**Kick-off: 12U half-height server cabinet**

Small offices, studios and branch sites keep 19-inch servers, switches and audio gear under a worktop, open to dust and curious hands. We need a lockable floor cabinet for them, delivered flat. Plan on 3,000 a year.

**Gear**
- 12U to EIA-310, front and rear: hole columns 465.1 mm apart, U of 44.45 mm, at least 450 mm clear between the columns' supports. Mounting depth adjustable from 160 to 650 mm.
- Up to 800 W, moved by the gear's own fans, with the air warming by no more than 15 K.
- Cables enter from above or below, in flat bundles up to 300 x 50 mm. Keep dust out there.

**Place and handling**
- Bay 700 mm wide and 1,050 mm deep, under a worktop at 850 mm. Dry indoor air.
- No packed sub-assembly thicker than 160 mm. Two people put it together with hand tools. Empty mass 50 kg at most.
- Rolls with 250 kg of gear. Stands with 700 kg, level on a floor that is 8 mm out.
- Standing and otherwise empty, it must not tip when a 40 kg unit, 700 mm deep, is pulled right out.
- Loaded and standing, it takes a 400 N push at the top without lasting set.

**Access**
- Doors front and rear, opening at least 120 degrees. Doors and sides come off by hand and all lock.
- With the front door shut, staff can see the lamps of all 12U over at least 320 mm of width.
- The front door shuts and locks without the key. A locked door holds against a 200 N pull.

**Safety**
- All metal that can be touched is bonded to the building's earth, which arrives on an M6 terminal. Bond test at 25 A.

We are a sheet-metal works. We have no press for tools the size of a panel, and nobody skilled will be on site to fit or adjust parts.

---

## What the brief asks of the structure

Twelve units need 533.4 mm of clear height. I give 561 mm between the top and bottom frames. Each frame is 51 mm high and the castors are 71 mm, so the body is 734 mm high, 600 wide and 900 deep.

Load cases:
- **Standing.** I rate it at 800 kg, or 7,850 N, over four mounting rails.
- **Rolling.** I size it for 300 kg with three castors sharing: (300 + 43.5) / 3 = 115 kg each. If it rocks on two at the brief's 250 kg, each takes (250 + 43.5) / 2 = 147 kg.
- **Push.** 400 N over four posts is 100 N each. With both ends held, each joint sees 100 x 561 / 2 = 28 N m.
- **Tipping.** With the rails at their widest, the pulled-out unit's centre is 737 mm ahead of the cabinet's middle.

## Choices weighed

| Question | Option | Sized at the brief's limits | Result |
|---|---|---|---|
| Flat delivery | Welded frame | 600 mm thick in the pack, against 160 | Out |
| | Top and bottom rings, loose posts and beams | 40 frame screws on site | Out |
| | Two finished side frames and four braces | 136 mm thick, 16 frame screws on site | Chosen |
| Standing | Castors only | Support 274 mm from the middle: tips at about 23 kg | Out |
| | Castors, plus feet to screw down | Support at 385 mm: about 43 kg | Chosen |
| Front door | Perforated sheet | Good for air, poor for reading lamps | Out |
| | Pane framed on four sides | A rail over 11 mm high hides part of the first and last U | Out |
| | Full-height pane between two stiles | 430 mm of view | Chosen |
| Front lock | Plain cam lock | Needs the key to shut | Out |
| | Swing handle with a sprung catch | Clicks shut | Chosen |

The tipping figures allow for the open door, about 5 kg moved 290 mm forward. On feet: (43.5 x 385 - 5 x 290) / (737 - 385) = 43.5 kg.

## A frame that squares itself

Eight die-cast corners join the frame. Each has two spigots, 58 mm long, that plug into folded members. Two M6 screws, 32 mm apart, hold each end; the 28 N m push moment puts about 28,000 / 32 = 880 N on a screw. The casting is symmetric about its diagonal, so it serves left and right. Top and bottom differ only in core pins: an M5 thread for the roof, or M10 for a foot.

Posts are 1.5 mm sheet with 4.5 mm tapped plates welded into their ends. Depth beams, 70 mm high, run into the posts and take three screws an end.

The beams' worst case is 800 kg with the rails back to back. Each beam then takes 981 N from each rail, 366 mm from its end screws: 981 x 366 / 3,600 mm³ = 100 MPa. DC01 yields at 140 MPa or more.

## Rails at any depth

The beams' holes are 22.5 mm apart. The rails' slots let a screw move 22.5 mm, so no depth is lost between holes. Rails are 70 mm deep, which sets the minimum at 140 mm; they go out to 774 mm, where they meet the posts. The opening between rails is 452 mm.

## Castors beside the feet

The feet screw into the corners, close to the posts. The castors sit further in, under an open folded member that would twist. Over each I weld a 6 mm tapped pad and two 3 mm ribs. The pad's end bears on 12 mm of the spigot's low nose and passes the load to the casting.

Each foot goes down 31 mm to the floor and 10 mm beyond. That leaves 16 mm of M10 thread engaged.

## Doors that turn in their own corner

The pivot axis is 9 mm from the door's face and edge, and the door's corner has a 9 mm radius. The corner therefore turns on the spot. The upper pin stands 7 mm in the joint and draws down 10 mm, so the door can be tilted and lifted off.

The pane is toughened glass, 450 x 547 x 4 mm, bonded and clamped to both stiles. The handle's cam draws the door 0.8 mm onto rubber buffers. Its weakest section, at the square hole, sees 200 N x 6.45 mm / 4.6 mm³ = 280 MPa, so it is S355. The buffers' push comes on top, and the cam yields at 253 N in all. That push has to be worked out; over 53 N it calls for a thicker cam.

## Sides that hook in

Two tapered tabs stand in slots of the bottom member, and two sprung bolts catch 3 mm deep in the posts. The lock's cam passes through the panel's own top lip into the top member, so prying shears it instead of bending it.

## Materials and processes at 3,000 a year

| Pieces | Material | Process | What it asks of the shape |
|---|---|---|---|
| Members, braces, posts | DC01, 1.5 mm | Turret punch, brake, powder coat | Holes clear of bends, a way out for the punch |
| Depth beams | DC01, 1.5 mm | Punched coil, roll forming | One section from end to end |
| Mounting rails | DC01, 1.5 mm | Turret punch, brake, zinc | All holes in one set-up |
| Roof, floor, sides; doors | DC01, 1 mm; 1.2 mm | Turret punch, brake, powder coat | Corner reliefs; a cluster tool for vents and mesh |
| Corners | Aluminium A380 | Die casting, tapping, powder coat | Draft, even walls, one pull |
| Pads, ribs, post plates | S235 | Blanking, tapping, welding | Plain outlines |
| Cams | S355 | Stamping, zinc | Rounded corners |
| Handle seat, lever, spindle, catch | Zinc | Die casting, chrome | Draft; one slide each in seat and lever |
| Pivots | 11SMnPb30 | Turning, zinc | Stock diameters |
| Caps and grips; latch bolts | ABS; acetal | Injection moulding | Thin even walls |
| Glass gasket | EPDM | Extruded, cut to length | One section |

Bought: glass, castors rated 120 kg, feet, cam locks, key cylinder, brush inserts, earth terminals and fasteners.

## Bonding through the coat

Serrated screws cut the powder coat and bond frame, rails, roof and floor. Leads with pull-off plugs bond the hinge stile, rear door and side panels. The post studs stand only 6.5 mm proud, which leaves 487 mm for 482.6 mm gear.

Plain fasteners leave the coat whole, so toothed washers go under the castor screws and lock nuts. The glass clamps' 6.6 mm holes are too wide for toothed M4 washers, so 10 mm serrated ones go under their nuts.

Only glass joins the lock stile to the hinge stile, and its cam touches a bare land of the post only while the door is shut. A lead glued along the pane's lower edge therefore joins the lowest clamp studs of both stiles, within the 11 mm that hides no lamps. Its 0.51 m of 4 mm² copper has 0.0175 x 0.51 / 4 = 0.0022 Ω, which drops 0.06 V at 25 A.

## Order of assembly

1. Factory: weld plates, pads and ribs; coat; build two side frames; complete doors and panels.
2. Site: join the side frames with four braces; press on the lower caps; fit castors and feet.
3. Fit floor panels and rails.
4. Hang the doors, press on the upper caps and screw on the roof.
5. Push on the earth plugs, hook in the sides and lower the feet.

## Check against the brief

The model that follows doesn't yet have the stabiliser, the stronger castors, and the air filter and door seals called for below. All of them hold up its release.

| Target | Verdict |
|---|---|
| 12U, EIA-310, 450 mm clear | Met: 452 mm clear, columns 465.1 mm apart, U of 44.45 mm |
| Depth 160 to 650 mm | Met: 140 to 774 mm |
| Bay 700 x 1,050 x 850 mm | Met: about 630 wide with both brake pedals swung out, 912 deep over handle and rear lock, 748 high with the feet fully down |
| Pack under 160 mm | Met: 136 mm |
| Two people, hand tools | To be tested |
| 50 kg empty | 43.5 kg, estimated; to be weighed with the stabiliser and stronger castors, which may add 6.5 kg |
| 700 kg standing | Beams 100 MPa at 800 kg; whole frame to be tested |
| 250 kg rolling | Missed where it rocks on two castors: 147 kg each, rated 120. At 50 kg empty it is (250 + 50) / 2 = 150 kg, and a fifth more for gear off the middle calls for castors rated 180 kg. They must suit the pads and swing clear of the feet; a taller type also needs longer feet. With three sharing, 98 kg each; frame to be tested |
| Floor 8 mm out | Met: 10 mm |
| 40 kg unit pulled out | Met on feet with the rails 650 mm apart: 53 kg. At 774 mm about 43 kg, too close while the mass is an estimate, so that setting waits for the stabiliser |
| 400 N push | To be tested |
| 800 W at 15 K | To be tested |
| Cable bundle 300 x 50 mm | Met: four brushed ports, 350 x 60 mm; dust to be tested |
| Doors open 120 degrees | Met: 211 degrees |
| Doors and sides off by hand, all lock | Met: sprung pins and bolts draw by hand, and each door and side has its lock |
| View 320 mm | Met: 430 mm, and 325 mm in one piece beside the badge |
| Shuts and locks without key | Met: the catch springs out 2.3 mm under the handle's seat |
| 200 N pull | Cam 280 MPa without the buffers' push, which is still to be added; whole door to be tested |
| Earth bond | M6 stud on the left rear post. To be tested at 25 A, the castors' glued threads and swivels with the rest |

Weak spots, both still open:
- **Air.** 800 W at 15 K needs 44 l/s. The front slots give 6,100 mm² and the gaps round the door about 9,800 mm², so air enters at some 2.8 m/s. Whether the gear's fans can draw that has to be tested; if not, the stiles need more slots. Unfiltered air also brings dust in there. A filter behind the slots and seals in the gaps aren't in the model yet. They send all the air through the slots, so the slots' area and the filter's resistance have to be worked out.
- **Tipping on castors.** There is no stabiliser. The feet must be down before gear is pulled out, and even then 1.7 kg of leaning on the front of a pulled-out 40 kg unit tips it. A stabiliser must be fixed under the front edge, its pads just off the floor for rolling and screwed down with the feet: (43.5 x 450 - 5 x 290) / (737 - 450) = 63 kg, or 40 kg with 10 kg of leaning on its front. The pads' clearance over sills has to be worked out. Heavier units or harder leaning need ballast low down, or anchoring by the rear feet's threads.

design.py (build123d, millimetres) builds the pieces and their assembly, and ends with product, the parts list, where each made piece names the folder of its shop programs. Its other words: bodies: what moves as one, the first standing still; joins: how the copies of a body hold; joints: a tree, each at 0 in the pose drawn; stops: copies that meet at the end of a range; followers: pushed along until they touch; rolls: how it runs on the floor; springs: their two ends; cables: drawn only; order: each copy with the way it comes from, and how far; show: about six seconds of the product at work; along: threaded on before the wire is fixed; carries: the load of its use; yearly: how many are made in a year; spec: the ratings, loads, sizes and flows of such a product. Part 1 of 3:

FILE: design.py
"""12U knock-down 19-inch server cabinet: glass front door, mesh rear door, lift-off sides, castors and levelling feet."""
from math import cos, hypot, radians, sin, tan

from build123d import *


UP, DOWN = (Align.CENTER, Align.CENTER, Align.MIN), (Align.CENTER, Align.CENTER, Align.MAX)


def grid(dx, dy):
    return [(x, y) for x in (-dx, dx) for y in (-dy, dy)]


def channel(width, depth):
    """A section lists the corners of a sheet's outer face as (y, z) or (y, z, radius), with the sheet on its left."""
    return [(-width / 2, depth), (-width / 2, 0), (width / 2, 0), (width / 2, depth)]


# Body
WIDTH, DEPTH, HEIGHT = 600, 900, 734
CASTOR_H, BAND = 71, 51  # heights of the castors, and of the top and bottom frame
SILL, LINTEL = CASTOR_H + BAND, HEIGHT - BAND
MID, OPENING = (SILL + LINTEL) / 2, LINTEL - SILL
T, DOOR_T, COVER_T = 1.5, 1.2, 1  # sheet of the frame, the doors and the covers
CLEAR = {3: 3.4, 4: 4.5, 6: 6.6}  # clearance holes, ISO 273
CLINCH_HOLE, CLINCH_D, CLINCH_H = 8.7, 11, 4  # M6 clinch nut
STUD_FLANGE, STUD_SPACER = 1, 1.6  # a weld stud's flange, ISO 13918 PT, and the washer round it that bears a terminal
SQUARE, STUD_D = 9.5, 4  # holes for an M6 cage nut and an M4 clinch stud
PLAY, PLATE_R, NUT_H, WASHER_T = 0.3, 3, {4: 3.2, 6: 5.2, 10: 8.4}, 0.9

# Members
CORNER, FLAT = 78, 52
CREASE, CROWN, CROWN_R, SHOULDER = (0, 24), (15, 41), 80, (33, BAND)
SIDE_L, BRACE_L = DEPTH - 2 * CORNER, WIDTH - 2 * CORNER
SILL_W, MEMBER_LIP, BOTTOM_W, LEDGE_Z, LEDGE_W = 41, 14, 88, 21, 19
MEMBER_SCREWS, MEMBER_SCREW_Y = (10, 42), 33  # from a member's end and from its outer face
SKIN = [SHOULDER, (*CROWN, CROWN_R), CREASE, (0, 0), (SILL_W, 0)]
MEMBER = [(FLAT, BAND - MEMBER_LIP), (FLAT, BAND), *SKIN]
BOTTOM_MEMBER = [(BOTTOM_W - LEDGE_W, LEDGE_Z), (BOTTOM_W, LEDGE_Z), (BOTTOM_W, BAND), *SKIN]
PAD_L, PAD_W, PAD_T, PAD_END = 90, 50, 6, 43  # tapped plate over each castor, and its place from the member's end
PAD_Z, RIB_T, RIB_Y = BAND - T - PAD_T, 3, (248, 304)  # two ribs stand on each pad
RIB = [(SILL_W - 1, T + PLAY), (FLAT, LEDGE_Z + 4), (BOTTOM_W - T - PLAY, LEDGE_Z + 4), (BOTTOM_W - T - PLAY, PAD_Z),
       (25, PAD_Z), (15, 37.5), (T + PLAY, CREASE[1] - 1), (T + PLAY, T + PLAY)]

# Corners and their caps, from the cabinet's corner
CORNER_R, RIM, DRAFT, CAP_Z, CAP_END, CAP_NOTCH = 8, 4, 0.4, 20, 73.3, FLAT + 2
CORNER_BASE, CORE_DRAFT, CAST_R, CAP_WALL = 4, 1.3, 1.5, 2
SPIGOT, SPIGOT_W, SPIGOT_H, SPIGOT_WALL = 58, FLAT - 3 * T - PLAY, BAND - 2 * T - 0.8, 3.5  # 0.5 of play once coated
NOSE, NOSE_Z, NOSE_RAMP, NOSE_CHAMFER = SPIGOT - PAD_END + 1, PAD_Z - 0.5, 10, 2  # its low nose leads a member on, and bears the castor's pad
BOSS_AT, BOSS_H, PIVOT_PAD, BOSS_CORE = 65, 13, 14, {5: (13, 41), 10: (13, 28)}
HOOK_AT, HOOK_W, HOOK_Z, BARB, BARB_SLOPE = 20, 10, 2.3, 1.1, 45  # the cap's snap hooks: their slopes draw it tight, and let go when it is prised
HOOK_WINDOW, HOOK_LEDGE, HOOK_LEDGE_Z, PRY_AT, PRY_NICK = (-3.4, 0.2), (0, 1.7), 3.2, 62, (7, 8, 0.8)
MEMBER_BOSSES = [p for s in MEMBER_SCREWS for p in ((CORNER + s, MEMBER_SCREW_Y), (MEMBER_SCREW_Y, CORNER + s))]
MIRROR = Plane((0, 0, 0), z_dir=(1, -1, 0))  # a corner is symmetric about its diagonal, so that it fits every place

# Posts and depth beams
POST_W, POST_SET, PANEL_D = 50, 25.5, 19
POST_PLATE_W, POST_PLATE_T = POST_W - 2 * (T + PLAY), 4.5  # it drops into the post, and is welded against its outer corner
POST_PLATE_AT = (T + POST_PLATE_W / 2, POST_SET + T + POST_PLATE_W / 2)
POST_PLATE_HOLES = [(d, -d) for d in (POST_SET / 2, -9)]  # on a diagonal, so that the plate fits both ends
POST_SCREWS = [(POST_PLATE_AT[0] + x, POST_PLATE_AT[1] + y) for x, y in POST_PLATE_HOLES]
CORNER_HOLES = [*POST_SCREWS, POST_SCREWS[1][::-1]]
POST = [(PANEL_D - 1, CORNER), (0, CORNER), (0, POST_SET), (POST_W, POST_SET), (POST_W, 63)]
FLUTES, FLUTE_L, FLUTE_W, FLUTE_H = [42 + 7 * i for i in range(4)], OPENING - 14, 2, 0.6
BEAM_X, BEAM_Z, BEAM_H = WIDTH / 2 - POST_W + T, 179, 70
BEAM_PITCH, BEAM_HOLES, BEAM_ROUND = 22.5, 33, 4.5
BEAM_L, BEAM_SCREW_Y = 842, 411  # the whole channel runs into the posts, and is screwed close to their corners
BEAM = channel(BEAM_H, POST_W - T - PANEL_D)
BEAM_SCREWS = [(s * BEAM_SCREW_Y, k * BEAM_PITCH) for s in (-1, 1) for k in (-1, 0, 1)]
POST_HOLES = [(s * BEAM_Z + k * BEAM_PITCH, DEPTH / 2 - BEAM_SCREW_Y) for s in (-1, 1) for k in (-1, 0, 1)]
POST_EARTH = (0, 48)  # a short clinch stud, which the ears of 19-inch gear must pass

# Mounting rails
U, UNITS, U_HOLES, COLUMNS, RAIL_GAP = 44.45, 12, (-15.875, 0, 15.875), 465.1, 452  # EIA-310, 19 inch: 450 at least between the rails
RAIL_Y, RAIL_L, RAIL_WEB, RAIL_D, RAIL_STEP = 355, 553, 48, 70, 12
RAIL = [(RAIL_STEP, RAIL_D), (RAIL_STEP, RAIL_WEB, T), (0, RAIL_WEB), (0, 0), (BEAM_X - RAIL_GAP / 2, 0)]
RAIL_HOLE_Y, RAIL_SIDE_HOLE_Z, TICK_Y, TICK = BEAM_X - COLUMNS / 2, 60, 7.2, (0.6, 5)
RAIL_SLOTS = [s * BEAM_Z + k * BEAM_PITCH for s, k in grid(1, 1)]
RAIL_SLOT_L, RAIL_SCREW_Y = BEAM_PITCH + CLEAR[6], 15 * BEAM_PITCH  # the slots cover the steps between the beams' holes

# Roof, floor and brushes
ROOF_W, ROOF_L, ROOF_LIPS, COVER_LIP = WIDTH - 2 * FLAT - 2, DEPTH - 2 * FLAT - 2, (BRACE_L - 4, SIDE_L - 4), 20
ROOF_SCREWS = grid(WIDTH / 2 - BOSS_AT, DEPTH / 2 - BOSS_AT)
VENT_X, VENT_PITCH, VENTS, FAN_HOLES, FAN_PITCH = 103, 15.3, (9, 26), 4, 130
PORT, ROOF_PORT_Y = (350, 60), 330
BRUSH, BRUSH_STUDS = (376, 88, 5), (175, 75, 3, 2)
FLOOR_Z, FLOOR_W, FLOOR_MID_L, FLOOR_END_L, FLOOR_END_Y = SILL - LEDGE_Z + COVER_T, 490, 200, 160, 290
FLOOR_SCREW_X, FLOOR_SCREWS, FLOOR_COLLAR_H = 223, (-FLOOR_END_Y, 0, FLOOR_END_Y), 1.5
FLOOR_LIP_L, TROUGH_D, TROUGH_END = WIDTH - 2 * BOTTOM_W - 4, 16, FLOOR_END_Y - FLOOR_END_L / 2 - 2
TROUGH = [(FLOOR_MID_L / 2, 0), (FLOOR_MID_L / 2, TROUGH_D, COVER_T), (TROUGH_END, TROUGH_D, COVER_T), (TROUGH_END, 2 * COVER_T)]
FLOOR = [(-y, *more) for y, *more in TROUGH[::-1]] + TROUGH
PORT_PANEL = [(y, z) for y, zs in ((-FLOOR_END_L / 2, (COVER_LIP, 0)), (ROOF_L / 2 - FLOOR_END_Y - 1, (0, COVER_LIP))) for z in zs]

# Doors
DOOR_W, DOOR_H, DOOR_D, DOOR_R, DOOR_GAP = WIDTH - 2, 553, 20, 9, 3
DOOR_Y, DOOR_Z = DEPTH / 2 - 1, SILL + DOOR_GAP + DOOR_H / 2
STILE_W, STILE_D = 84, 7
STILE_LIP, HEM_R = 12, 3.45  # the open hem that bears the glass
STILE = [(0, DOOR_D), (0, 0, DOOR_R), (STILE_W, 0, HEM_R), (STILE_W, STILE_D, HEM_R), (STILE_W - STILE_LIP, STILE_D)]
SLOT, SLOT_Y, SLOT_PITCH, SLOT_COUNT, SLOT_SLANT = (41, 7), 38, 44.5, 12, 45
SLOTS = [(i - (SLOT_COUNT - 1) / 2) * SLOT_PITCH for i in range(SLOT_COUNT)]
LOCK_SLOTS = [x for x in SLOTS if abs(x) > SLOT_PITCH]
GLASS_H, GLASS_T, GASKET = 547, 4, 2
GLASS_W, GLASS_Y = DOOR_W - 2 * (STILE_W - STILE_LIP + GASKET), DOOR_Y - STILE_D - GASKET
GASKET_H, BEAD_AT, BEAD_H, SQUEEZE = GASKET + GLASS_T + 1, 7, 1.6, 0.5  # the clamp squeezes only a narrow bead, with 0.75 N a mm
GASKET_SECTION = [(0, 0), (STILE_LIP, 0), (STILE_LIP, GASKET), (GASKET, GASKET), (GASKET, GASKET + GLASS_T), (STILE_LIP, GASKET + GLASS_T), (STILE_LIP, GASKET_H),
                  *[(BEAD_AT + y, GASKET_H + z) for y, z in ((0.6, 0), (0.3, BEAD_H), (-0.3, BEAD_H), (-0.6, 0))], (0, GASKET_H)]
CLAMP_L, CLAMP_HOLE, CLAMP_STUD_Y, CLAMP_STUDS = 540, CLEAR[6], 60, range(-240, 241, 120)  # the holes clear the studs' flanges
CLAMP_H = STILE_D + GASKET_H + BEAD_H - SQUEEZE - DOOR_T
CLAMP = [(-8, 0), (10, 0), (10, CLAMP_H, T), (STILE_W - CLAMP_STUD_Y, CLAMP_H)]
SHELF_X, SHELF_W, SHELF_D = DOOR_H / 2 - T, 10, 7.5  # the clamp's ends turn in under and over the pane
SHELVES = [(-SHELF_X, CLAMP_H - SHELF_D), (-SHELF_X, CLAMP_H, T), (SHELF_X, CLAMP_H, T), (SHELF_X, CLAMP_H - SHELF_D)]
BADGE, BADGE_R, BADGE_X, BADGE_Z = (76, 24, 0.8), 2, 148, 150
REAR_DOOR = [(-DOOR_W / 2, DOOR_D), (-DOOR_W / 2, 0, DOOR_R), (DOOR_W / 2, 0, DOOR_R), (DOOR_W / 2, DOOR_D)]
MESH_D, MESH_PITCH, MESH = 6, 10.2, (42, 64)
BUFFERS, BUFFER_L = (-170, 0, 170), 6
REAR_LIP_L, BUFFER_SQUEEZE = DOOR_W - 50, 0.8
DOOR_EARTH = (MID - DOOR_Z, 17)  # beside the pivots' axis
REAR_EARTH = (DOOR_EARTH[0], DOOR_EARTH[1] - DOOR_W / 2)

# Door pivots: a loose stub below, a sprung pin with a tail above
PIVOT_AT, PIVOT_D, PIVOT_HOLE, PIVOT_L, PIVOT_CHAMFER, DOOR_SWING = 10, 6, 6.4, 10, 0.8, 211.5
BRACKET_L, BRACKET_W, BRACKET_WEB, BRACKET_TIP = 42, 2 * (DOOR_R - DOOR_T), 12, 7.5
BRACKET = [(0, BRACKET_TIP), (0, -BRACKET_WEB), (BRACKET_L, -BRACKET_WEB), (BRACKET_L, BRACKET_TIP)]
PIN_L, PIN_OUT, PIN_TRAVEL, TAIL_AT, TAIL_D, TAIL_L, TAIL_SLOT = 56, 12, 10, 12, 3, 30, 4.2  # the slot clears a spring pin of 3.5
TAIL_WINDOW, TAIL_WINDOW_AT = (7, 26), (DOOR_Z + DOOR_H / 2 - TAIL_AT - MID, 20)  # in the post: it bars the tail of a shut door
PIVOT_SPRING = {"wire": 0.8, "outer": 8.4, "active_coils": 10, "free_length": 33, "fitted_length": BRACKET_L - T - TAIL_AT - TAIL_D / 2}

# Locks
LOCK_X, LOCK_Z, PANEL_LOCK_Z = 266, DOOR_Z + 34, 645
STILE_LOCK, REAR_LOCK = (DOOR_Z - LOCK_Z, DOOR_W / 2 - LOCK_X), (LOCK_Z - DOOR_Z, LOCK_X)
LOCK_D, LOCK_FLATS, LOCK_HEAD, LOCK_THREAD = 19, 16, 25, 22  # cam lock for the usual 19 x 16 panel hole
CAM_T, CAM_W, CAM_R, CAM_HOLE, CAM_HOLE_R = 2, 14, 4.5, 7.1, 0.3
CAM_AT = POST_SET + T - (DEPTH / 2 - DOOR_Y)  # a door's cam lies on the back of the post's wall
CAM_FLAT, CAM_TIP, CAM_RAMP, PANEL_CAM = 14, 12, 12, 46  # a door cam's bent tip draws the door onto its buffers
DOOR_CAM = [(-CAM_W / 2, 0), (CAM_FLAT, 0, 2.5 * CAM_T), (CAM_FLAT + CAM_TIP * cos(radians(CAM_RAMP)), CAM_TIP * sin(radians(CAM_RAMP)))]
CAM_WINDOW, CAM_SLOT, CAM_SLOT_Y = (88, 20), (70, 4.5), CAM_AT + CAM_T / 2  # in the post; in the top member and the panel's keeper

# Swing handle, from its spindle on the door's face
SEAT_W, SEAT_L, SEAT_TOP, SEAT_FLOOR, SEAT_SLOPE = 30, 90, 11, 2, 14
SEAT_RIM = [(SEAT_TOP - SEAT_L - 1, SEAT_FLOOR), (-71, 5.3), (-59, 7), (-38, 5.3), (-22, SEAT_FLOOR)]  # two arcs, rising round the lever's tip
SEAT_HOLE, SEAT_HOLE_Y, SEAT_SPIGOT, SEAT_BOSS, SEAT_SCREWS = (50, 24), -16.5, 3, 7, (-47, -58)
SEAT_HOOK, SEAT_SLIDE = (10, 4.7, 2.5), 3.5  # the seat slides up until its hook is behind the stile
LEVER_W, LEVER_L, LEVER_TOP, KEY_Y, KEY_HEAD, KEY_FACE, KEY_RIM = 19, 76, 10, -18, 17, 13.5, 0.8
LEVER_WALL, LEVER_SWING, LEVER_PIN_Y, LEVER_PIN_Z, LEVER_PIN_D, LEVER_PIN_L, FORK_HOLE = 1.6, 45, 3, 5.2, 2.5, 16, 2.7
LEVER_PIN_HOLE, LEVER_PIN_END = 2.6, 7.3  # the hole is blind, so that the pin can't be driven out
HEEL_Z = LEVER_PIN_Z - (LEVER_PIN_Z - SEAT_FLOOR) / cos(radians(LEVER_SWING))
HEEL = [(LEVER_PIN_Y + y, z) for y, z in ((-2, SEAT_FLOOR), (0.8, SEAT_FLOOR + PLAY), *[(y, HEEL_Z + y * tan(radians(LEVER_SWING))) for y in (2.6, 9)])]
SPINDLE_R, SPINDLE_HEAD, SPINDLE_LUG, SPINDLE_THREAD = (5, 5.5), 16, (4, 10), 9
RING_CORD, RING_GAP = 2, 1.7  # an O-ring, squeezed between cam and seat, keeps the handle where it is left
SQUARE_W, SQUARE_H, FORK_GAP, FORK_OUT, EAR_R = CAM_HOLE - PLAY, CAM_T - 0.2, 6.2, 10.4, 2.8
COIL_WIRE, COIL_R, COIL_TURNS, COIL_PITCH, COIL_LEG, COIL_SPLAY, COIL_PRELOAD = 0.7, 2.35, 6, 0.75, 7, 4.2, 95
COIL_W = (COIL_TURNS + 0.5 - COIL_SPLAY / 180) * COIL_PITCH
COIL_LEGS = [(Vector(s * COIL_W / 2, 0, s * COIL_R).rotate(Axis.X, -s * COIL_SPLAY), Vector(0, -1, 0).rotate(Axis.X, -s * COIL_SPLAY)) for s in (1, -1)]

# The lever's catch, from the key's axis: it slides across the lever's boss, and a stud on the plug draws it in
KEY_D, KEY_FLATS, KEY_L, PLUG_D, KEYWAY = 12, 10.7, 17, 8, (1.4, 6.5, 14)  # wafer cylinder for the usual 12 x 10.7 hole
KEY_END, KEY_STUD, KEY_THROW, KEY_PIN_D, KEY_PIN_AT = LEVER_TOP + KEY_RIM - KEY_L, (2.5, 3), 2.5, 2, (0, -6.2, -2)
KEY_STUD_AT = KEY_THROW * cos(radians(45))  # a quarter turn takes the stud as far to the other side
CATCH_W, CATCH_T, CATCH_TAIL, CATCH_TIP, CATCH_TRAVEL, CATCH_BEVEL, CATCH_PLAY = 12, 3.4, -1.9, 9.7, 3.7, 30, 0.1
CATCH_TOP, TUNNEL_END = KEY_END - CATCH_PLAY, CATCH_TAIL - CATCH_TRAVEL
CATCH_SPRING = {"wire": 0.4, "outer": 3.3, "active_coils": 9, "free_length": 12.2, "fitted_length": 10}
CATCH_SPRING_AT = (TUNNEL_END, -3, CATCH_TOP - CATCH_T / 2)
KEY_BOSS, KEY_BOSS_Y, KEY_BOSS_END = (14.4, 17), -0.6, CATCH_TOP - CATCH_T - CATCH_PLAY - LEVER_WALL
GATE_Y, STRIKE_Z = -20.8, CATCH_TOP + PLAY  # the seat's funnel steers the boss, and pushes the catch in until it snaps out below
GATE = [(14.7, 22.4, STRIKE_Z), (14.8, 22.5, STRIKE_Z + 1.5), (19.6, 22.9, SEAT_FLOOR)]

# Side panels
PANEL_L, PANEL_H = SIDE_L - 6, OPENING - 4
PANEL_Z, PANEL_LIP, PANEL_TILT, PANEL_EARTH = SILL + PANEL_H / 2, 14, 10, (PANEL_L / 2, 100, PANEL_D / 2)
KEEPER_W, KEEPER_D = 110, 42  # the top lip reaches round the lock's cam, which is then only sheared
TAB_W, TAB_L, TAB_TAPER, TAB_X, TAB_SLOT, TAB_SLOT_Y = 70, 16, (4, 10), sum(RIB_Y) / 2, (71.5, 3.4), 15  # foot tabs and their slots
PANEL = [(-PANEL_H / 2 - TAB_L, PANEL_LIP), (-PANEL_H / 2, PANEL_LIP, COVER_T), (-PANEL_H / 2, 0), (PANEL_H / 2, 0), (PANEL_H / 2, KEEPER_D)]
PANEL_PIVOT = 2 * T
TAB_STOP = PANEL_PIVOT + (PANEL_LIP + COVER_T - PANEL_PIVOT) * cos(radians(PANEL_TILT)) + TAB_L * sin(radians(PANEL_TILT))
RIB_NOTCH = [(y, z) for y, zs in ((PANEL_LIP - 1.5, (T + PLAY, TAB_L + 2)), (TAB_STOP, (TAB_L + 2, T + PLAY))) for z in zs]  # its wall stops the tilted panel

# Side latches, from the middle of the finger pocket, x toward the post
LATCH_Y, LATCH_Z, LATCH_TRAVEL = 340, 427, 5
GRIP, GRIP_T, GRIP_R, GRIP_NICK = [(24, -14), (24, 14), (-23, 14), (-26, 0), (-23, -14)], 2, 1.5, -16.5
CUP, CUP_D, CUP_WALL = 24, 7.5, 1.5
GRIP_SCREW, GRIP_BOSS, GRIP_PILOT, SLIDE = 16, 6.4, 2.3, 0.5  # SLIDE is the play on the coated sheet
BOLT_W, BOLT_T, BOLT_BITE, BOLT_TAIL, BOLT_SINK, BOLT_RIB = 14, 4, 3, -27, 1, 2.2
BOLT_NOSE, BOLT_NOSE_L, BOLT_RAMP = 6.5, 14, 30  # three ribs raise the nose for its ramp
BOLT_TIP, BOLT_Z = SIDE_L / 2 - LATCH_Y + BOLT_BITE, CUP_D + BOLT_NOSE / 2
BOLT_HOLE, BOLT_CATCH = (BOLT_W + 2, BOLT_NOSE + 2 * SLIDE), (BOLT_W + 2, BOLT_NOSE + 2)  # in the panel's lip and in the post
LATCH_WINDOW = (-CUP / 2 - LATCH_TRAVEL, GRIP_SCREW + GRIP_BOSS / 2)  # its ends stop the grip
LANCE, LANCE_AT, LATCH_SPRING_Z = 6, -25, 4.4  # the spring's seat in the panel
LATCH_SPRING = {"wire": 0.5, "outer": 5.5, "active_coils": 6, "free_length": 16.5, "fitted_length": -LANCE_AT - COVER_T / 2 - CUP / 2}

# Castors and feet
CASTOR_X, CASTOR_Y, CASTOR_PLATE, CASTOR_HOLES = 241, 297, (48, 66, 2.5), grid(18, 25)

CASTOR_SCREWS = [(s * CASTOR_Y + y, CASTOR_X - WIDTH / 2 + x) for s in (-1, 1) for x, y in CASTOR_HOLES]
PAD_X = SIDE_L / 2 - PAD_END - PAD_L / 2
PAD_HOLES = [(CASTOR_Y - PAD_X + y, x) for x, y in CASTOR_HOLES]
FLOOR_COLLARS = [(x, WIDTH / 2 - FLOOR_SCREW_X) for x in FLOOR_SCREWS]
WHEEL_D, WHEEL_W, HUB_D, FORK_W, TRAIL = 50, 20, 36, 25, 23
BRAKE_RIVETS = [Pos(0, y, -18) * Rot(Y=90) for y in (-30, -42)]
AXLE = Pos(0, -TRAIL, WHEEL_D / 2 - CASTOR_H) * Rot(Y=90)
FOOT_Z, FOOT_D, FOOT_H, FOOT_HEX, FOOT_STUD, FOOT_PITCH, FOOT_LIFT = 31, 25, 14, 4, 80, 1.5, 10

FOOT_TURN = (FOOT_Z + FOOT_LIFT) / FOOT_PITCH * 360  # down to the floor, and on to lift and level the cabinet
FOOT_NUT_TURN = (CASTOR_H + FOOT_LIFT + COVER_T - FOOT_H - FOOT_HEX - NUT_H[10]) / FOOT_PITCH * 360  # up to the corner, where it locks the lowered foot

# Earth leads
LUG_END, MAIN_EARTH_Z, TOOTHED_T = (15, 0, 2), 170, 0.7
BLADE, BLADE_AT, PLUG_END = (8, 6.3, 0.8), (8, 0, 2.4), (28, 0, 2.4)  # 6.3 x 0.8 tab, DIN 46244
DOOR_LOOP = [((-245, -420, 320), (0, -1, -0.6)), ((-262, -437, 305), (-1, 0, 0))]  # slack of the earth leads
PANEL_LOOP = [((-245, 376, 335), (0, -0.5, -1)), ((-266, 335, 275), (-0.3, -1, 0)), ((-272, 325, 390), (0, 0.3, 1))]  # long enough to set the panel down
LEAD_STUDS = (0, 9)  # the lowest clamp stud of each stile
STILE_LEAD = [(-228, -430, 130), (-212, -430, 130), (-185, -434.2, 130)]  # behind the glass clamp, then along the pane's lower edge


def folded(section, t, length, plane=Plane.YZ):
    """Sheet of thickness t folded to a section; the inside radius is t unless the section says otherwise."""
    with BuildPart() as sheet:
        with BuildSketch(plane):
            with BuildLine():
                FilletPolyline([p[:2] for p in section], radius=[p[2] if len(p) > 2 else 2 * t for p in section[1:-1]])
                offset(amount=t, side=Side.LEFT)
            make_face()
        extrude(amount=length / 2, both=True)
    return sheet.part


def wall(section, i):
    """The outer face of a section's i-th wall: x along the piece, y along the section, z into the sheet."""
    a, b = Vector(0, *section[i][:2]), Vector(0, *section[i + 1][:2])
    way = (b - a).normalized()
    return Plane(a - way * a.dot(way), x_dir=(1, 0, 0), z_dir=Vector(1, 0, 0).cross(way))


def perforate(field, holes, t):
    """Replaces a field of the sheet by the same field with its many holes."""
    extrude(Face(field), amount=t, dir=(0, 0, 1), mode=Mode.SUBTRACT)
    add(Solid.extrude(Face(field, holes), (0, 0, t)))


# ---------------------------------------------------------------- frame
def shoulder(inset=0):
    """The frame's outside round a corner, or the room inside a wall of thickness inset."""
    foot, crease = (inset, 0), (inset + DRAFT, CREASE[1] - 0.4 * inset)
    crown, top = (CROWN[0] + 1.2 + 0.6 * inset, CROWN[1] - 1.1 - 0.8 * inset), (SHOULDER[0] + DRAFT + 0.3 * inset, BAND - inset)
    with BuildPart() as solid:
        for levels in (foot, crease), (crease, crown, top):
            for y, z in levels:
                with BuildSketch(Plane.XY.offset(z)), Locations((y, y)):
                    RectangleRounded(2 * CORNER, 2 * CORNER, CORNER_R - inset, align=Align.MIN)
            loft()
    return solid.part


def corner_plan(size, diagonal):
    Polygon((-1, -1), (size, -1), (size, diagonal - size), (diagonal - size, size), (-1, size), align=None)


def pocket(plan, z):
    """The room of a die's core: drafted walls and round corners."""
    with BuildPart() as room:
        extrude(Pos(0, 0, z) * plan, amount=BAND, taper=-CORE_DRAFT)
        fillet([edge for edge in room.edges() if edge.center().Z < z + BAND - 1], CAST_R)
    return room.part


def make_spigot():
    with BuildSketch() as hollow, Locations((CORNER, 2 * T + SPIGOT_WALL)):
        Rectangle(SPIGOT - SPIGOT_WALL - 1, SPIGOT_W - 2 * SPIGOT_WALL - 1, align=Align.MIN)
    with BuildPart() as spigot:
        with BuildSketch(Plane.XY.offset(T)) as plan:
            with Locations((CORNER - RIM + 1, 2 * T)):
                Rectangle(SPIGOT + RIM - 1, SPIGOT_W, align=Align.MIN)
            chamfer(plan.vertices().group_by(Axis.X)[-1], NOSE_CHAMFER)
        extrude(amount=SPIGOT_H, taper=1)
        add(pocket(hollow.sketch, T + CORNER_BASE), mode=Mode.SUBTRACT)
        with Locations([(CORNER + s, MEMBER_SCREW_Y, T + CORNER_BASE) for s in MEMBER_SCREWS]):
            Cone(6.1, 5.7, BOSS_H - T - CORNER_BASE, align=UP)
        fillet([edge for edge in spigot.edges().filter_by(GeomType.CIRCLE) if edge.is_closed and edge.radius > 6], CAST_R)
        with BuildSketch(Plane.YZ):  # clears the member's shoulder
            Polygon((0, CREASE[1] - 2.5), (SHOULDER[0] + 3, BAND), (0, BAND), align=None)
        extrude(amount=CORNER + SPIGOT, mode=Mode.SUBTRACT)
        with BuildSketch(Plane.XZ), Locations((CORNER + SPIGOT, 0)):
            Polygon((-NOSE - NOSE_RAMP, BAND), (-NOSE, NOSE_Z), (-1.5 * NOSE_CHAMFER, NOSE_Z), (0, NOSE_Z - NOSE_CHAMFER), (0, BAND), align=None)
        extrude(amount=-FLAT, mode=Mode.SUBTRACT)
    return spigot.part


def make_corner(thread):
    """Die-cast joint with a spigot for each member. Its boss takes the roof's M5 screw or the M10 foot: one die, with two sets of core pins."""
    core_d, core_h = BOSS_CORE[thread]
    with BuildSketch() as hollow:
        corner_plan(CORNER - RIM - DRAFT, 2 * BOSS_AT - 2.5)
        with Locations((RIM, RIM)):
            Rectangle(CORNER, CORNER, align=Align.MIN, mode=Mode.INTERSECT)
    with BuildPart() as corner:
        with BuildSketch():
            corner_plan(CORNER, 2 * BOSS_AT + 4)
        extrude(amount=BAND, taper=0.8)
        add(shoulder(), mode=Mode.INTERSECT)
        add(spigot := make_spigot())
        add(mirror(spigot, MIRROR, mode=Mode.PRIVATE))
        add(pocket(hollow.sketch, CORNER_BASE), mode=Mode.SUBTRACT)
        with BuildSketch(Plane.XY.offset(CAP_Z)):  # seat for the cap
            corner_plan(CORNER - RIM - DRAFT + (CAP_Z - CORNER_BASE) * tan(radians(CORE_DRAFT)), CORNER + 2 * RIM)
        extrude(amount=BAND, taper=-CORE_DRAFT, mode=Mode.SUBTRACT)
        for z, size in (T, PIVOT_PAD + 2 * DRAFT), (BOSS_H, PIVOT_PAD):
            with BuildSketch(Plane.XY.offset(z)), Locations((PIVOT_AT, PIVOT_AT)):
                RectangleRounded(size, size, RIM)
        loft()
        with Locations((BOSS_AT, BOSS_AT)):
            Cone(10, 8.8, BAND - COVER_T, align=UP)
            Cone(core_d / 2, core_d / 2 - 0.9, core_h, align=UP, mode=Mode.SUBTRACT)
            Hole(thread / 2)
        with Locations((CAP_NOTCH, CAP_NOTCH, BAND - COVER_T)):  # rebate for the roof
            Box(CORNER, CORNER, COVER_T, align=Align.MIN, mode=Mode.SUBTRACT)
        for (x0, x1), depth in (HOOK_WINDOW, 2 * CORNER_BASE), (HOOK_LEDGE, HOOK_LEDGE_Z):  # for the cap's hooks
            with BuildSketch():
                with Locations((CAP_END + x0, HOOK_AT)):
                    Rectangle(x1 - x0, HOOK_W + 0.5, align=(Align.MIN, Align.CENTER))
                mirror(about=MIRROR)
            extrude(amount=depth, mode=Mode.SUBTRACT)
        for points, d in (MEMBER_BOSSES, 6), (CORNER_HOLES, CLEAR[6]), ([(PIVOT_AT, PIVOT_AT)], PIVOT_HOLE):
            with Locations(*points):
                Cylinder(d / 2, BOSS_H, align=UP, mode=Mode.SUBTRACT)
    return corner.part


def make_corner_cap():
    def cup(inset):
        end, notch = CAP_END - inset, CAP_NOTCH - inset
        with BuildPart() as solid:
            with BuildSketch(Plane.XY.offset(CAP_Z)):
                Polygon((-1, -1), (end, -1), (end, notch), (notch, notch), (notch, end), (-1, end), align=None)
            extrude(amount=BAND, taper=0.6)
            add(shoulder(inset), mode=Mode.INTERSECT)
        return solid.part

    with BuildPart() as hook:
        for z, thick, wide in (CAP_Z, CAP_WALL, HOOK_W + 0.6), (0.4, CAP_WALL - 0.2, HOOK_W):
            with BuildSketch(Plane.XY.offset(z)), Locations((CAP_END - CAP_WALL + (CAP_Z - z) * 0.02, HOOK_AT)):
                Rectangle(thick, wide, align=(Align.MIN, Align.CENTER))
        loft()
        with BuildSketch(Plane.XZ.offset(-HOOK_AT)):
            root = HOOK_Z + (BARB + 1) / tan(radians(BARB_SLOPE))
            Polygon(*[(CAP_END + x, z) for x, z in ((-1, 0.4), (0.2, 0.4), (BARB, HOOK_Z - 0.3), (BARB, HOOK_Z), (-1, root))], align=None)
        extrude(amount=HOOK_W / 2 - 1, both=True)
        mirror(about=MIRROR)
    with BuildPart() as cap:
        add(cup(0))
        add(cup(CAP_WALL), mode=Mode.SUBTRACT)
        add(hook.part)
        with Locations(Pos(PRY_AT, 0, CAP_Z), Pos(0, PRY_AT, CAP_Z) * Rot(Z=90)):  # nicks for a blade
            Box(*PRY_NICK, align=UP, mode=Mode.SUBTRACT)
    return cap.part


def member_holes(length):
    return [(s * (length / 2 - at), MEMBER_SCREW_Y) for s in (-1, 1) for at in MEMBER_SCREWS]


def make_member(length=BRACE_L, section=MEMBER):
    with BuildPart() as member:
        add(folded(section, T, length))
        with BuildSketch(), Locations(*member_holes(length)):
            Circle(CLEAR[6] / 2)
        extrude(amount=T, mode=Mode.SUBTRACT)
    return member.part


def make_top_member():
    with BuildPart() as member:
        add(make_member(SIDE_L))
        with BuildSketch(), Locations((0, CAM_SLOT_Y)):  # for the side lock's cam
            Rectangle(*CAM_SLOT)
        extrude(amount=T, mode=Mode.SUBTRACT)
    return member.part


def make_bottom_member():
    with BuildPart() as member:
        add(make_member(SIDE_L, BOTTOM_MEMBER))
        with BuildSketch(), Locations((-TAB_X, TAB_SLOT_Y), (TAB_X, TAB_SLOT_Y)):
            Rectangle(*TAB_SLOT)
        with BuildSketch(wall(BOTTOM_MEMBER, 2)), Locations(*CASTOR_SCREWS):
            Circle(CLEAR[6] / 2)
        extrude(amount=T, mode=Mode.SUBTRACT)
        with Locations(wall(BOTTOM_MEMBER, 0)), Locations(*FLOOR_COLLARS):  # extruded and tapped M5
            Cylinder((5 + T) / 2, T + FLOOR_COLLAR_H, align=UP)
            Cylinder(2.5, T + FLOOR_COLLAR_H, align=UP, mode=Mode.SUBTRACT)
    return member.part


def make_tapped_plate(length, width, t, holes):
    with BuildPart() as plate:
        with BuildSketch():
            RectangleRounded(length, width, PLATE_R)
        extrude(amount=t)
        with Locations(*holes):  # tapped M6
            Hole(3)
    return plate.part


def make_castor_pad():
    """Takes the castor's screws, and carries its load onto the nose of the corner's spigot."""
    return make_tapped_plate(PAD_L, PAD_W, PAD_T, PAD_HOLES)


def make_member_rib():
    """Keeps the bottom member's open section from twisting under a castor."""
    with BuildPart() as rib:
        with BuildSketch() as plan:
            Polygon(*RIB, *RIB_NOTCH, align=None)
            fillet(plan.vertices(), RIB_T / 2)
        extrude(amount=RIB_T)
    return rib.part


def make_post():
    """Symmetric from end to end, so that it fits all four corners."""
    with BuildPart() as post:
        add(folded(POST, T, OPENING))
        for height, mode in (T, Mode.ADD), (0, Mode.SUBTRACT):  # embossed flutes
            with BuildSketch(wall(POST, 1).offset(height)), Locations([(0, -y) for y in FLUTES]):
                Rectangle(FLUTE_L + 2 * FLUTE_H, FLUTE_W + 2 * FLUTE_H)
            extrude(amount=FLUTE_H, taper=45, mode=mode)
        with BuildSketch(wall(POST, 0)), Locations([(s * (LATCH_Z - MID), -BOLT_Z) for s in (-1, 1)]):
            Rectangle(*BOLT_CATCH)
        with BuildSketch(wall(POST, 2)):
            with Locations((0, WIDTH / 2 - LOCK_X)):
                Rectangle(*CAM_WINDOW)
            with Locations([(s * TAIL_WINDOW_AT[0], TAIL_WINDOW_AT[1]) for s in (-1, 1)]):
                Rectangle(*TAIL_WINDOW)
        with BuildSketch(wall(POST, 3)):
            with Locations(*POST_HOLES):
                Circle(CLEAR[6] / 2)
            with Locations(POST_EARTH):
                Circle(STUD_D / 2)
        extrude(amount=T, mode=Mode.SUBTRACT)
    return post.part


def make_post_plate():
    return make_tapped_plate(POST_PLATE_W, POST_PLATE_W, POST_PLATE_T, POST_PLATE_HOLES)


def make_depth_beam():
    with BuildPart() as beam:
        add(folded(BEAM, T, BEAM_L))
        with BuildSketch():
            for rows, squares, rounds in (2, BEAM_HOLES, BEAM_HOLES - 1), (1, BEAM_HOLES - 1, BEAM_HOLES):
                with GridLocations(BEAM_PITCH, 2 * BEAM_PITCH, squares, rows):
                    Rectangle(SQUARE, SQUARE)
                with GridLocations(BEAM_PITCH, 2 * BEAM_PITCH, rounds, rows):
                    Circle(BEAM_ROUND / 2)
            with Locations(*BEAM_SCREWS):
                Circle(CLINCH_HOLE / 2)
        extrude(amount=T, mode=Mode.SUBTRACT)
    return beam.part


def make_mounting_rail():
    with BuildPart() as rail:
        add(folded(RAIL, T, RAIL_L))
        for i, y in (3, RAIL_HOLE_Y), (0, -RAIL_SIDE_HOLE_Z):
            with BuildSketch(wall(RAIL, i)), GridLocations(U, 0, UNITS, 1), Locations([(x, y) for x in U_HOLES]):
                Rectangle(SQUARE, SQUARE)
        with BuildSketch(wall(RAIL, 2)), Locations([(x, -RAIL_WEB / 2) for x in RAIL_SLOTS]):
            SlotOverall(RAIL_SLOT_L, CLEAR[6], rotation=90)
        extrude(amount=T, mode=Mode.SUBTRACT)
        with BuildSketch(), Locations((0, TICK_Y)), GridLocations(U, 0, UNITS + 1, 1):  # a tick at each U
            Rectangle(*TICK)
        extrude(amount=0.2, mode=Mode.SUBTRACT)
    return rail.part


# ---------------------------------------------------------------- covers; z runs from the outer face inward
def make_roof():
    with BuildPart() as roof:
        Box(ROOF_W - 4 * COVER_T, ROOF_L - 4 * COVER_T, COVER_T, align=UP)
        add(folded(channel(ROOF_L, COVER_LIP), COVER_T, ROOF_LIPS[0]))
        add(folded(channel(ROOF_W, COVER_LIP), COVER_T, ROOF_LIPS[1], Plane.XZ))
        with BuildSketch():
            with GridLocations(0, 2 * ROOF_PORT_Y, 1, 2):
                Rectangle(*PORT)
                with GridLocations(*BRUSH_STUDS):
                    Circle(STUD_D / 2)
            with GridLocations(0, FAN_PITCH, 1, FAN_HOLES):
                Circle(CLEAR[4] / 2)
            with Locations(*ROOF_SCREWS):
                Circle(CLEAR[6] / 2)
        extrude(amount=COVER_T, mode=Mode.SUBTRACT)
        for x in -VENT_X, VENT_X:
            vents = [Wire.make_rect(SQUARE, SQUARE, Plane(p.position + (x, 0))) for p in GridLocations(VENT_PITCH, VENT_PITCH, *VENTS)]
            perforate(Wire.make_rect(VENTS[0] * VENT_PITCH, VENTS[1] * VENT_PITCH, Plane((x, 0, 0))), vents, COVER_T)
    return roof.part


def make_floor_panel(section=FLOOR, length=FLOOR_MID_L):
    with BuildPart() as panel:
        Box(FLOOR_W, length - 4 * COVER_T, COVER_T, align=UP)
        add(folded(section, COVER_T, FLOOR_LIP_L))
        with BuildSketch(), GridLocations(2 * FLOOR_SCREW_X, 0, 2, 1):
            Circle(CLEAR[6] / 2)
        extrude(amount=COVER_T, mode=Mode.SUBTRACT)
    return panel.part


def make_port_panel():
    with BuildPart() as panel:
        add(make_floor_panel(PORT_PANEL, FLOOR_END_L))
        with BuildSketch():
            Rectangle(*PORT)
            with GridLocations(*BRUSH_STUDS):
                Circle(STUD_D / 2)
        extrude(amount=COVER_T, mode=Mode.SUBTRACT)
    return panel.part


def lock_section(play=0, d=LOCK_D, flats=LOCK_FLATS):
    with BuildSketch() as section:
        Circle((d + play) / 2)
        Rectangle(flats + play, 2 * d, mode=Mode.INTERSECT)
    return section.sketch


def make_side_panel():
    with BuildPart() as tab:
        add(folded([*PANEL[:3], (0, 0)], COVER_T, TAB_W))
        for s in -1, 1:
            with BuildSketch(), Locations((s * TAB_W / 2, PANEL[0][0])):
                Polygon((0, 0), (-s * TAB_TAPER[0], 0), (0, TAB_TAPER[1]), align=None)
            extrude(amount=2 * PANEL_LIP, dir=(0, 0, 1), mode=Mode.SUBTRACT)
    with BuildPart() as panel:
        add(folded(channel(PANEL_H, PANEL_LIP - COVER_T), COVER_T, PANEL_L - 4 * COVER_T))
        add(folded(channel(PANEL_L, PANEL_D), COVER_T, PANEL_H - 4 * COVER_T, Plane.XZ))
        with GridLocations(2 * TAB_X, 0, 2, 1):
            add(tab.part)
        add(folded([(0, 0), *PANEL[3:]], COVER_T, KEEPER_W))
        with Locations((0, PANEL_H / 2, CAM_SLOT_Y)):
            Box(CAM_SLOT[0], 2 * COVER_T, CAM_SLOT[1], mode=Mode.SUBTRACT)
        with BuildSketch():
            with Locations((0, PANEL_LOCK_Z - PANEL_Z)):
                add(lock_section(PLAY))
        extrude(amount=COVER_T, mode=Mode.SUBTRACT)
        with Locations(Pos(PANEL_EARTH) * Rot(Y=90)):
            Cylinder(STUD_D / 2, COVER_T, align=DOWN, mode=Mode.SUBTRACT)
        for turn in 0, 180:
            with Locations(Pos(0, LATCH_Z - PANEL_Z) * Rot(Z=turn) * Pos(LATCH_Y, 0)):
                with Locations((sum(LATCH_WINDOW) / 2, 0)):
                    Box(LATCH_WINDOW[1] - LATCH_WINDOW[0], CUP + 2 * SLIDE, COVER_T, align=UP, mode=Mode.SUBTRACT)
                with Locations((LANCE_AT + LANCE / 2, 0)):
                    Box(LANCE, LANCE, COVER_T, align=UP, mode=Mode.SUBTRACT)
                with Locations((LANCE_AT, 0)):
                    Box(COVER_T, LANCE, LANCE + COVER_T / 2, align=UP)
                with Locations((PANEL_L / 2 - LATCH_Y, 0, BOLT_Z)):
                    Box(4 * COVER_T, *BOLT_HOLE, mode=Mode.SUBTRACT)
    return panel.part

def make_latch_grip():
    with BuildPart() as grip:
        with BuildSketch() as plan:
            Polygon(*GRIP, align=None)
            fillet(plan.vertices(), GRIP_R)
        extrude(amount=-GRIP_T)
        with BuildSketch():
            RectangleRounded(CUP, CUP, GRIP_R)
            with Locations((GRIP_SCREW, 0)):
                Circle(GRIP_BOSS / 2)
                Rectangle(GRIP_BOSS, 0.8 * CUP_WALL, align=(Align.MAX, Align.CENTER))
        extrude(amount=CUP_D, taper=1)
        with BuildSketch(Plane.XY.offset(-GRIP_T)):
            RectangleRounded(CUP - 2 * CUP_WALL, CUP - 2 * CUP_WALL, 1)
        extrude(amount=GRIP_T + CUP_D - CUP_WALL, taper=1, mode=Mode.SUBTRACT)
        fillet(grip.edges().filter_by_position(Axis.Z, CUP_D - CUP_WALL - 0.1, CUP_D - CUP_WALL + 0.1), 0.6)
        with BuildSketch(Plane.XZ):  # slope for the finger
            Polygon((9, -GRIP_T), (14.5, -GRIP_T), (9, -PLAY), align=None)
        extrude(amount=CUP / 2 - CUP_WALL - 1, both=True, mode=Mode.SUBTRACT)
        with Locations((GRIP_NICK, 0)):
            Box(8, 1.2, GRIP_T, align=DOWN, mode=Mode.SUBTRACT)
        with Locations((GRIP_SCREW, 0)):
            Cylinder(GRIP_PILOT / 2, CUP_D, align=UP, mode=Mode.SUBTRACT)
    return grip.part


def make_latch_bolt():
    with BuildPart() as bolt:
        with BuildSketch(Plane.XY.offset(CUP_D)), Locations(((BOLT_TIP + BOLT_TAIL) / 2, 0)):
            RectangleRounded(BOLT_TIP - BOLT_TAIL, BOLT_W, 1)
        extrude(amount=BOLT_T, taper=1)
        with BuildSketch(Plane.XY.offset(CUP_D)), Locations(((BOLT_TAIL - CUP / 2) / 2, 0)):  # a trough for the spring, astride its seat
            with GridLocations(0, LANCE + 2 * SLIDE + BOLT_RIB, 1, 2):
                Rectangle(-BOLT_TAIL - CUP / 2 - 2 * PLAY, BOLT_RIB)
        extrude(amount=COVER_T + SLIDE - CUP_D, taper=1)
        with BuildSketch(Plane.XY.offset(CUP_D + BOLT_T)), Locations((BOLT_TIP - 1 - BOLT_NOSE_L / 2, 0)), GridLocations(0, BOLT_W / 2 - 1.5, 1, 3):
            Rectangle(BOLT_NOSE_L, BOLT_RIB)
        extrude(amount=BOLT_NOSE - BOLT_T, taper=1)
        with BuildSketch(Plane.XZ), Locations((BOLT_TIP, CUP_D + 0.5)):  # lead-in
            Polygon((0, 0), (0, BOLT_NOSE), (-BOLT_NOSE * tan(radians(BOLT_RAMP)), BOLT_NOSE), align=None)
        extrude(amount=BOLT_W, both=True, mode=Mode.SUBTRACT)
        with Locations((GRIP_SCREW, 0, CUP_D + BOLT_T)):
            CounterBoreHole(CLEAR[3] / 2, 3, BOLT_SINK)
    return bolt.part


# ---------------------------------------------------------------- doors; x runs along the height, z from the outer face inward
def make_hinge_stile(slots=SLOTS, slant=SLOT_SLANT):
    with BuildPart() as stile:
        add(folded(STILE, DOOR_T, DOOR_H))
        with BuildSketch():
            with Locations([(x, SLOT_Y) for x in slots]):
                SlotOverall(*SLOT, rotation=slant)
        extrude(amount=DOOR_T, mode=Mode.SUBTRACT)
    return stile.part


def make_lock_stile():
    with BuildPart() as stile:
        add(make_hinge_stile(LOCK_SLOTS, -SLOT_SLANT))
        with BuildSketch(), Locations(STILE_LOCK):
            with Locations((-SEAT_HOLE_Y, 0)):
                SlotOverall(*SEAT_HOLE)
            with Locations([(-y, 0) for y in SEAT_SCREWS]):
                Circle(CLEAR[4] / 2)
        extrude(amount=DOOR_T, mode=Mode.SUBTRACT)
    return stile.part


def make_glass_clamp():
    with BuildPart() as clamp:
        add(folded(CLAMP, T, CLAMP_L))
        with Locations((0, CLAMP[-1][0] - SHELF_W / 2)):
            add(folded(SHELVES, T, SHELF_W, Plane.XZ))
        with BuildSketch(), Locations([(x, 0) for x in CLAMP_STUDS]):
            Circle(CLAMP_HOLE / 2)
        extrude(amount=T, mode=Mode.SUBTRACT)
    return clamp.part


def make_glass_gasket():
    with BuildPart() as gasket:
        with BuildSketch(Plane.YZ):
            Polygon(*GASKET_SECTION, align=None)
        extrude(amount=GLASS_H / 2, both=True)
    return gasket.part


def make_badge():
    with BuildPart() as badge:
        with BuildSketch():
            RectangleRounded(*BADGE[:2], BADGE_R)
        extrude(amount=BADGE[2])
    return badge.part


def make_rear_door():
    x0, y0 = -(MESH[1] - 1) * MESH_PITCH / 4, -(MESH[0] - 0.5) * MESH_PITCH / 2
    mesh = [(x0 + row * MESH_PITCH / 2, y0 + (i + row % 2 / 2) * MESH_PITCH, 0) for row in range(MESH[1]) for i in range(MESH[0])]
    with BuildPart() as door:
        add(folded(REAR_DOOR, DOOR_T, DOOR_H - 4 * DOOR_T))
        add(folded(channel(DOOR_H, DOOR_D), DOOR_T, REAR_LIP_L, Plane.XZ))
        with BuildSketch():
            with Locations(REAR_LOCK):
                add(lock_section(PLAY))
            with Locations(REAR_EARTH):
                Circle(STUD_D / 2)
        extrude(amount=DOOR_T, mode=Mode.SUBTRACT)
        perforate(Wire.make_rect(2 * (MESH_D - x0), 2 * (MESH_D - y0)), [Wire.make_circle(MESH_D / 2, Plane(p)) for p in mesh], DOOR_T)
    return door.part


def make_pivot_bracket():
    """The pivot runs along y; the round ends of the legs nest in the door's corner."""
    with BuildPart() as bracket:
        add(folded(BRACKET, T, BRACKET_W))
        with BuildSketch(Plane.XZ), Locations((0, BRACKET_TIP - BRACKET_L / 2)):
            SlotOverall(BRACKET_L, BRACKET_W, rotation=90)
        extrude(amount=-BRACKET_L, mode=Mode.INTERSECT)
        with BuildSketch(Plane.XZ):
            Circle(PIVOT_HOLE / 2)
        extrude(amount=-BRACKET_L, mode=Mode.SUBTRACT)
        with BuildSketch(wall(BRACKET, 1)), Locations((0, TAIL_AT + PIN_TRAVEL / 2)):
            SlotOverall(PIN_TRAVEL + TAIL_D, TAIL_SLOT, rotation=90)
        extrude(amount=T, mode=Mode.SUBTRACT)
    return bracket.part


def make_pivot_pin():
    with BuildPart() as pin:
        Cylinder(PIVOT_D / 2, PIN_L, align=DOWN)
        chamfer(pin.edges().filter_by(GeomType.CIRCLE), PIVOT_CHAMFER)
        with Locations(Pos(0, 0, -PIN_OUT - TAIL_AT) * Rot(Y=90)):
            Cylinder(TAIL_D / 2, PIVOT_D + 1, mode=Mode.SUBTRACT)
    return pin.part


def make_lower_pivot():
    with BuildPart() as pivot:
        Cylinder(PIVOT_D / 2, 2 * PIVOT_L + DOOR_GAP)
        chamfer(pivot.edges().filter_by(GeomType.CIRCLE), PIVOT_CHAMFER)
        Cylinder(PIVOT_D, DOOR_GAP)
    return pivot.part


def make_spring(sizes):
    with BuildPart() as spring:
        Cylinder(sizes["outer"] / 2, sizes["fitted_length"], align=UP)
        Cylinder(sizes["outer"] / 2 - sizes["wire"], sizes["fitted_length"], align=UP, mode=Mode.SUBTRACT)
    return spring.part


# ---------------------------------------------------------------- swing handle; y up, z outward from the door's face
def make_handle_seat():
    with BuildPart() as seat:
        with BuildSketch(), Locations((0, SEAT_TOP - SEAT_L / 2)):
            SlotOverall(SEAT_L, SEAT_W, rotation=90)
        extrude(amount=LEVER_TOP, taper=SEAT_SLOPE)
        with BuildSketch(Plane.YZ):
            with BuildLine():
                ThreePointArc(*SEAT_RIM[:3])
                ThreePointArc(*SEAT_RIM[2:])
                Polyline(SEAT_RIM[-1], (SEAT_W, SEAT_FLOOR), (SEAT_W, -1), (SEAT_RIM[0][0], -1), SEAT_RIM[0])
            make_face()
        extrude(amount=SEAT_W, both=True, mode=Mode.INTERSECT)
        for z, slope in (SEAT_FLOOR, 2), (SEAT_FLOOR + 2, 20):  # recess for the lever, and its lead-in
            with BuildSketch(Plane.XY.offset(z)), Locations((0, SEAT_TOP - LEVER_L / 2)):
                SlotOverall(LEVER_L + 2 * DRAFT, LEVER_W + 2 * DRAFT, rotation=90)
            extrude(amount=LEVER_TOP, taper=-slope, mode=Mode.SUBTRACT)
        with BuildSketch(), Locations((0, SEAT_TOP - (LEVER_L + SEAT_L) / 2 + 1.5)):  # cores out the rim
            SlotOverall(15, 6)
        extrude(amount=3, taper=8, mode=Mode.SUBTRACT)
        with BuildSketch(), Locations((0, SEAT_HOLE_Y + SEAT_SLIDE / 2)):  # locates in the stile
            SlotOverall(SEAT_HOLE[0] - SEAT_SLIDE - 2 * PLAY, SEAT_HOLE[1] - 2 * PLAY, rotation=90)
        extrude(amount=-SEAT_SPIGOT, taper=2)
        with BuildSketch(), Locations((0, GATE_Y)):  # the catch snaps out under this wall
            RectangleRounded(GATE[0][0] + 5, GATE[0][1] + 5, 4)
        extrude(amount=STRIKE_Z, taper=2)
        with Locations((0, SEAT_TOP - PLAY, -DOOR_T - PLAY)):
            Box(*SEAT_HOOK, align=(Align.CENTER, Align.MAX, Align.MAX))
        Cone(*[r + LEVER_WALL + PLAY for r in SPINDLE_R], CAM_AT - RING_GAP, align=DOWN)  # bearing
        Cone(*[r + PLAY / 2 for r in SPINDLE_R], CAM_AT - RING_GAP, align=DOWN, mode=Mode.SUBTRACT)
        with Locations([(0, y) for y in SEAT_SCREWS]):
            Cone(4.3, 4, SEAT_BOSS, align=UP)
            Hole(2)
        for width, length, z in GATE:
            with BuildSketch(Plane.XY.offset(z)), Locations((0, GATE_Y)):
                RectangleRounded(width, length, 1.5)
        loft(ruled=True, mode=Mode.SUBTRACT)
        with BuildSketch():  # the sides of this sector stop the spindle's lug
            with Locations(Rot(Z=-135) * Pos(-SPINDLE_LUG[0] / 2, -SPINDLE_LUG[0] / 2)):
                Rectangle(SPINDLE_HEAD, SPINDLE_HEAD, align=Align.MIN)
            Rectangle(LEVER_W - 1, 3 * SPINDLE_HEAD, mode=Mode.INTERSECT)
            Circle((SPINDLE_HEAD + DRAFT) / 2)
        extrude(amount=SEAT_FLOOR, mode=Mode.SUBTRACT)
    return seat.part


def make_tunnel(length):
    """The catch's room in the lever's boss."""
    with BuildPart() as tunnel:
        with BuildSketch(Plane.YZ.offset(TUNNEL_END)), Locations((KEY_Y, CATCH_TOP - CATCH_T / 2)):
            Rectangle(CATCH_W + PLAY, CATCH_T + 2 * CATCH_PLAY)
        extrude(amount=length, taper=-0.6)
    return tunnel.part


def make_handle_lever(drilled=True):
    near, far = [KEY_Y + KEY_BOSS_Y + s * KEY_BOSS[1] / 2 for s in (1, -1)]
    with BuildPart() as lever:
        with BuildSketch(Plane.XY.offset(SEAT_FLOOR)), Locations((0, SEAT_TOP - LEVER_L / 2)):
            SlotOverall(LEVER_L, LEVER_W, rotation=90)
        extrude(amount=LEVER_TOP - SEAT_FLOOR, taper=2)
        fillet(lever.edges().group_by(Axis.Z)[-1], 1.2)
        tip, nose = SEAT_TOP - LEVER_L + LEVER_WALL, SEAT_TOP - 2 * LEVER_WALL
        with BuildSketch(Plane.XY.offset(SEAT_FLOOR)):  # hollows of the grip and for the spindle's fork
            with Locations((0, (far + tip) / 2)):
                SlotOverall(far - tip - 1, LEVER_W - 2 * LEVER_WALL, rotation=90)
            with Locations((0, (near + nose) / 2)):
                RectangleRounded(FORK_OUT + 2 * PLAY, nose - near, 1.5)
        extrude(amount=LEVER_TOP - SEAT_FLOOR - LEVER_WALL, taper=2, mode=Mode.SUBTRACT)
        fillet(lever.edges().filter_by_position(Axis.Z, LEVER_TOP - LEVER_WALL - 0.1, LEVER_TOP - LEVER_WALL + 0.1), 0.5)
        with BuildSketch(Plane.XY.offset(SEAT_FLOOR)), Locations((0, KEY_Y + KEY_BOSS_Y)):  # boss for the key's cylinder
            RectangleRounded(*KEY_BOSS, 1.5)
        extrude(amount=KEY_BOSS_END - SEAT_FLOOR, taper=1)
        chamfer(lever.edges().group_by(Axis.Z)[0], 0.8)
        add(make_tunnel(KEY_BOSS[0]), mode=Mode.SUBTRACT)
        for z, play in (CATCH_TOP, 0.15), (LEVER_TOP, 0.7):
            with BuildSketch(Plane.XY.offset(z)), Locations((0, KEY_Y)):
                add(lock_section(play, KEY_D, KEY_FLATS))
        loft(mode=Mode.SUBTRACT)
        with BuildSketch(Plane.YZ):  # the heel lands on the seat at the end of the swing
            Polygon(*HEEL, (HEEL[-1][0], 0), (HEEL[0][0], 0), align=None)
        extrude(amount=LEVER_W, both=True, mode=Mode.SUBTRACT)
        if drilled:
            with Locations(Pos(LEVER_PIN_END + PLAY, LEVER_PIN_Y, LEVER_PIN_Z) * Rot(Y=90)):
                Cylinder(LEVER_PIN_HOLE / 2, LEVER_W, align=DOWN, mode=Mode.SUBTRACT)
            with Locations(Pos(0, KEY_Y) * Pos(KEY_PIN_AT) * Rot(Y=90)):
                Hole(KEY_PIN_D / 2)
    return lever.part
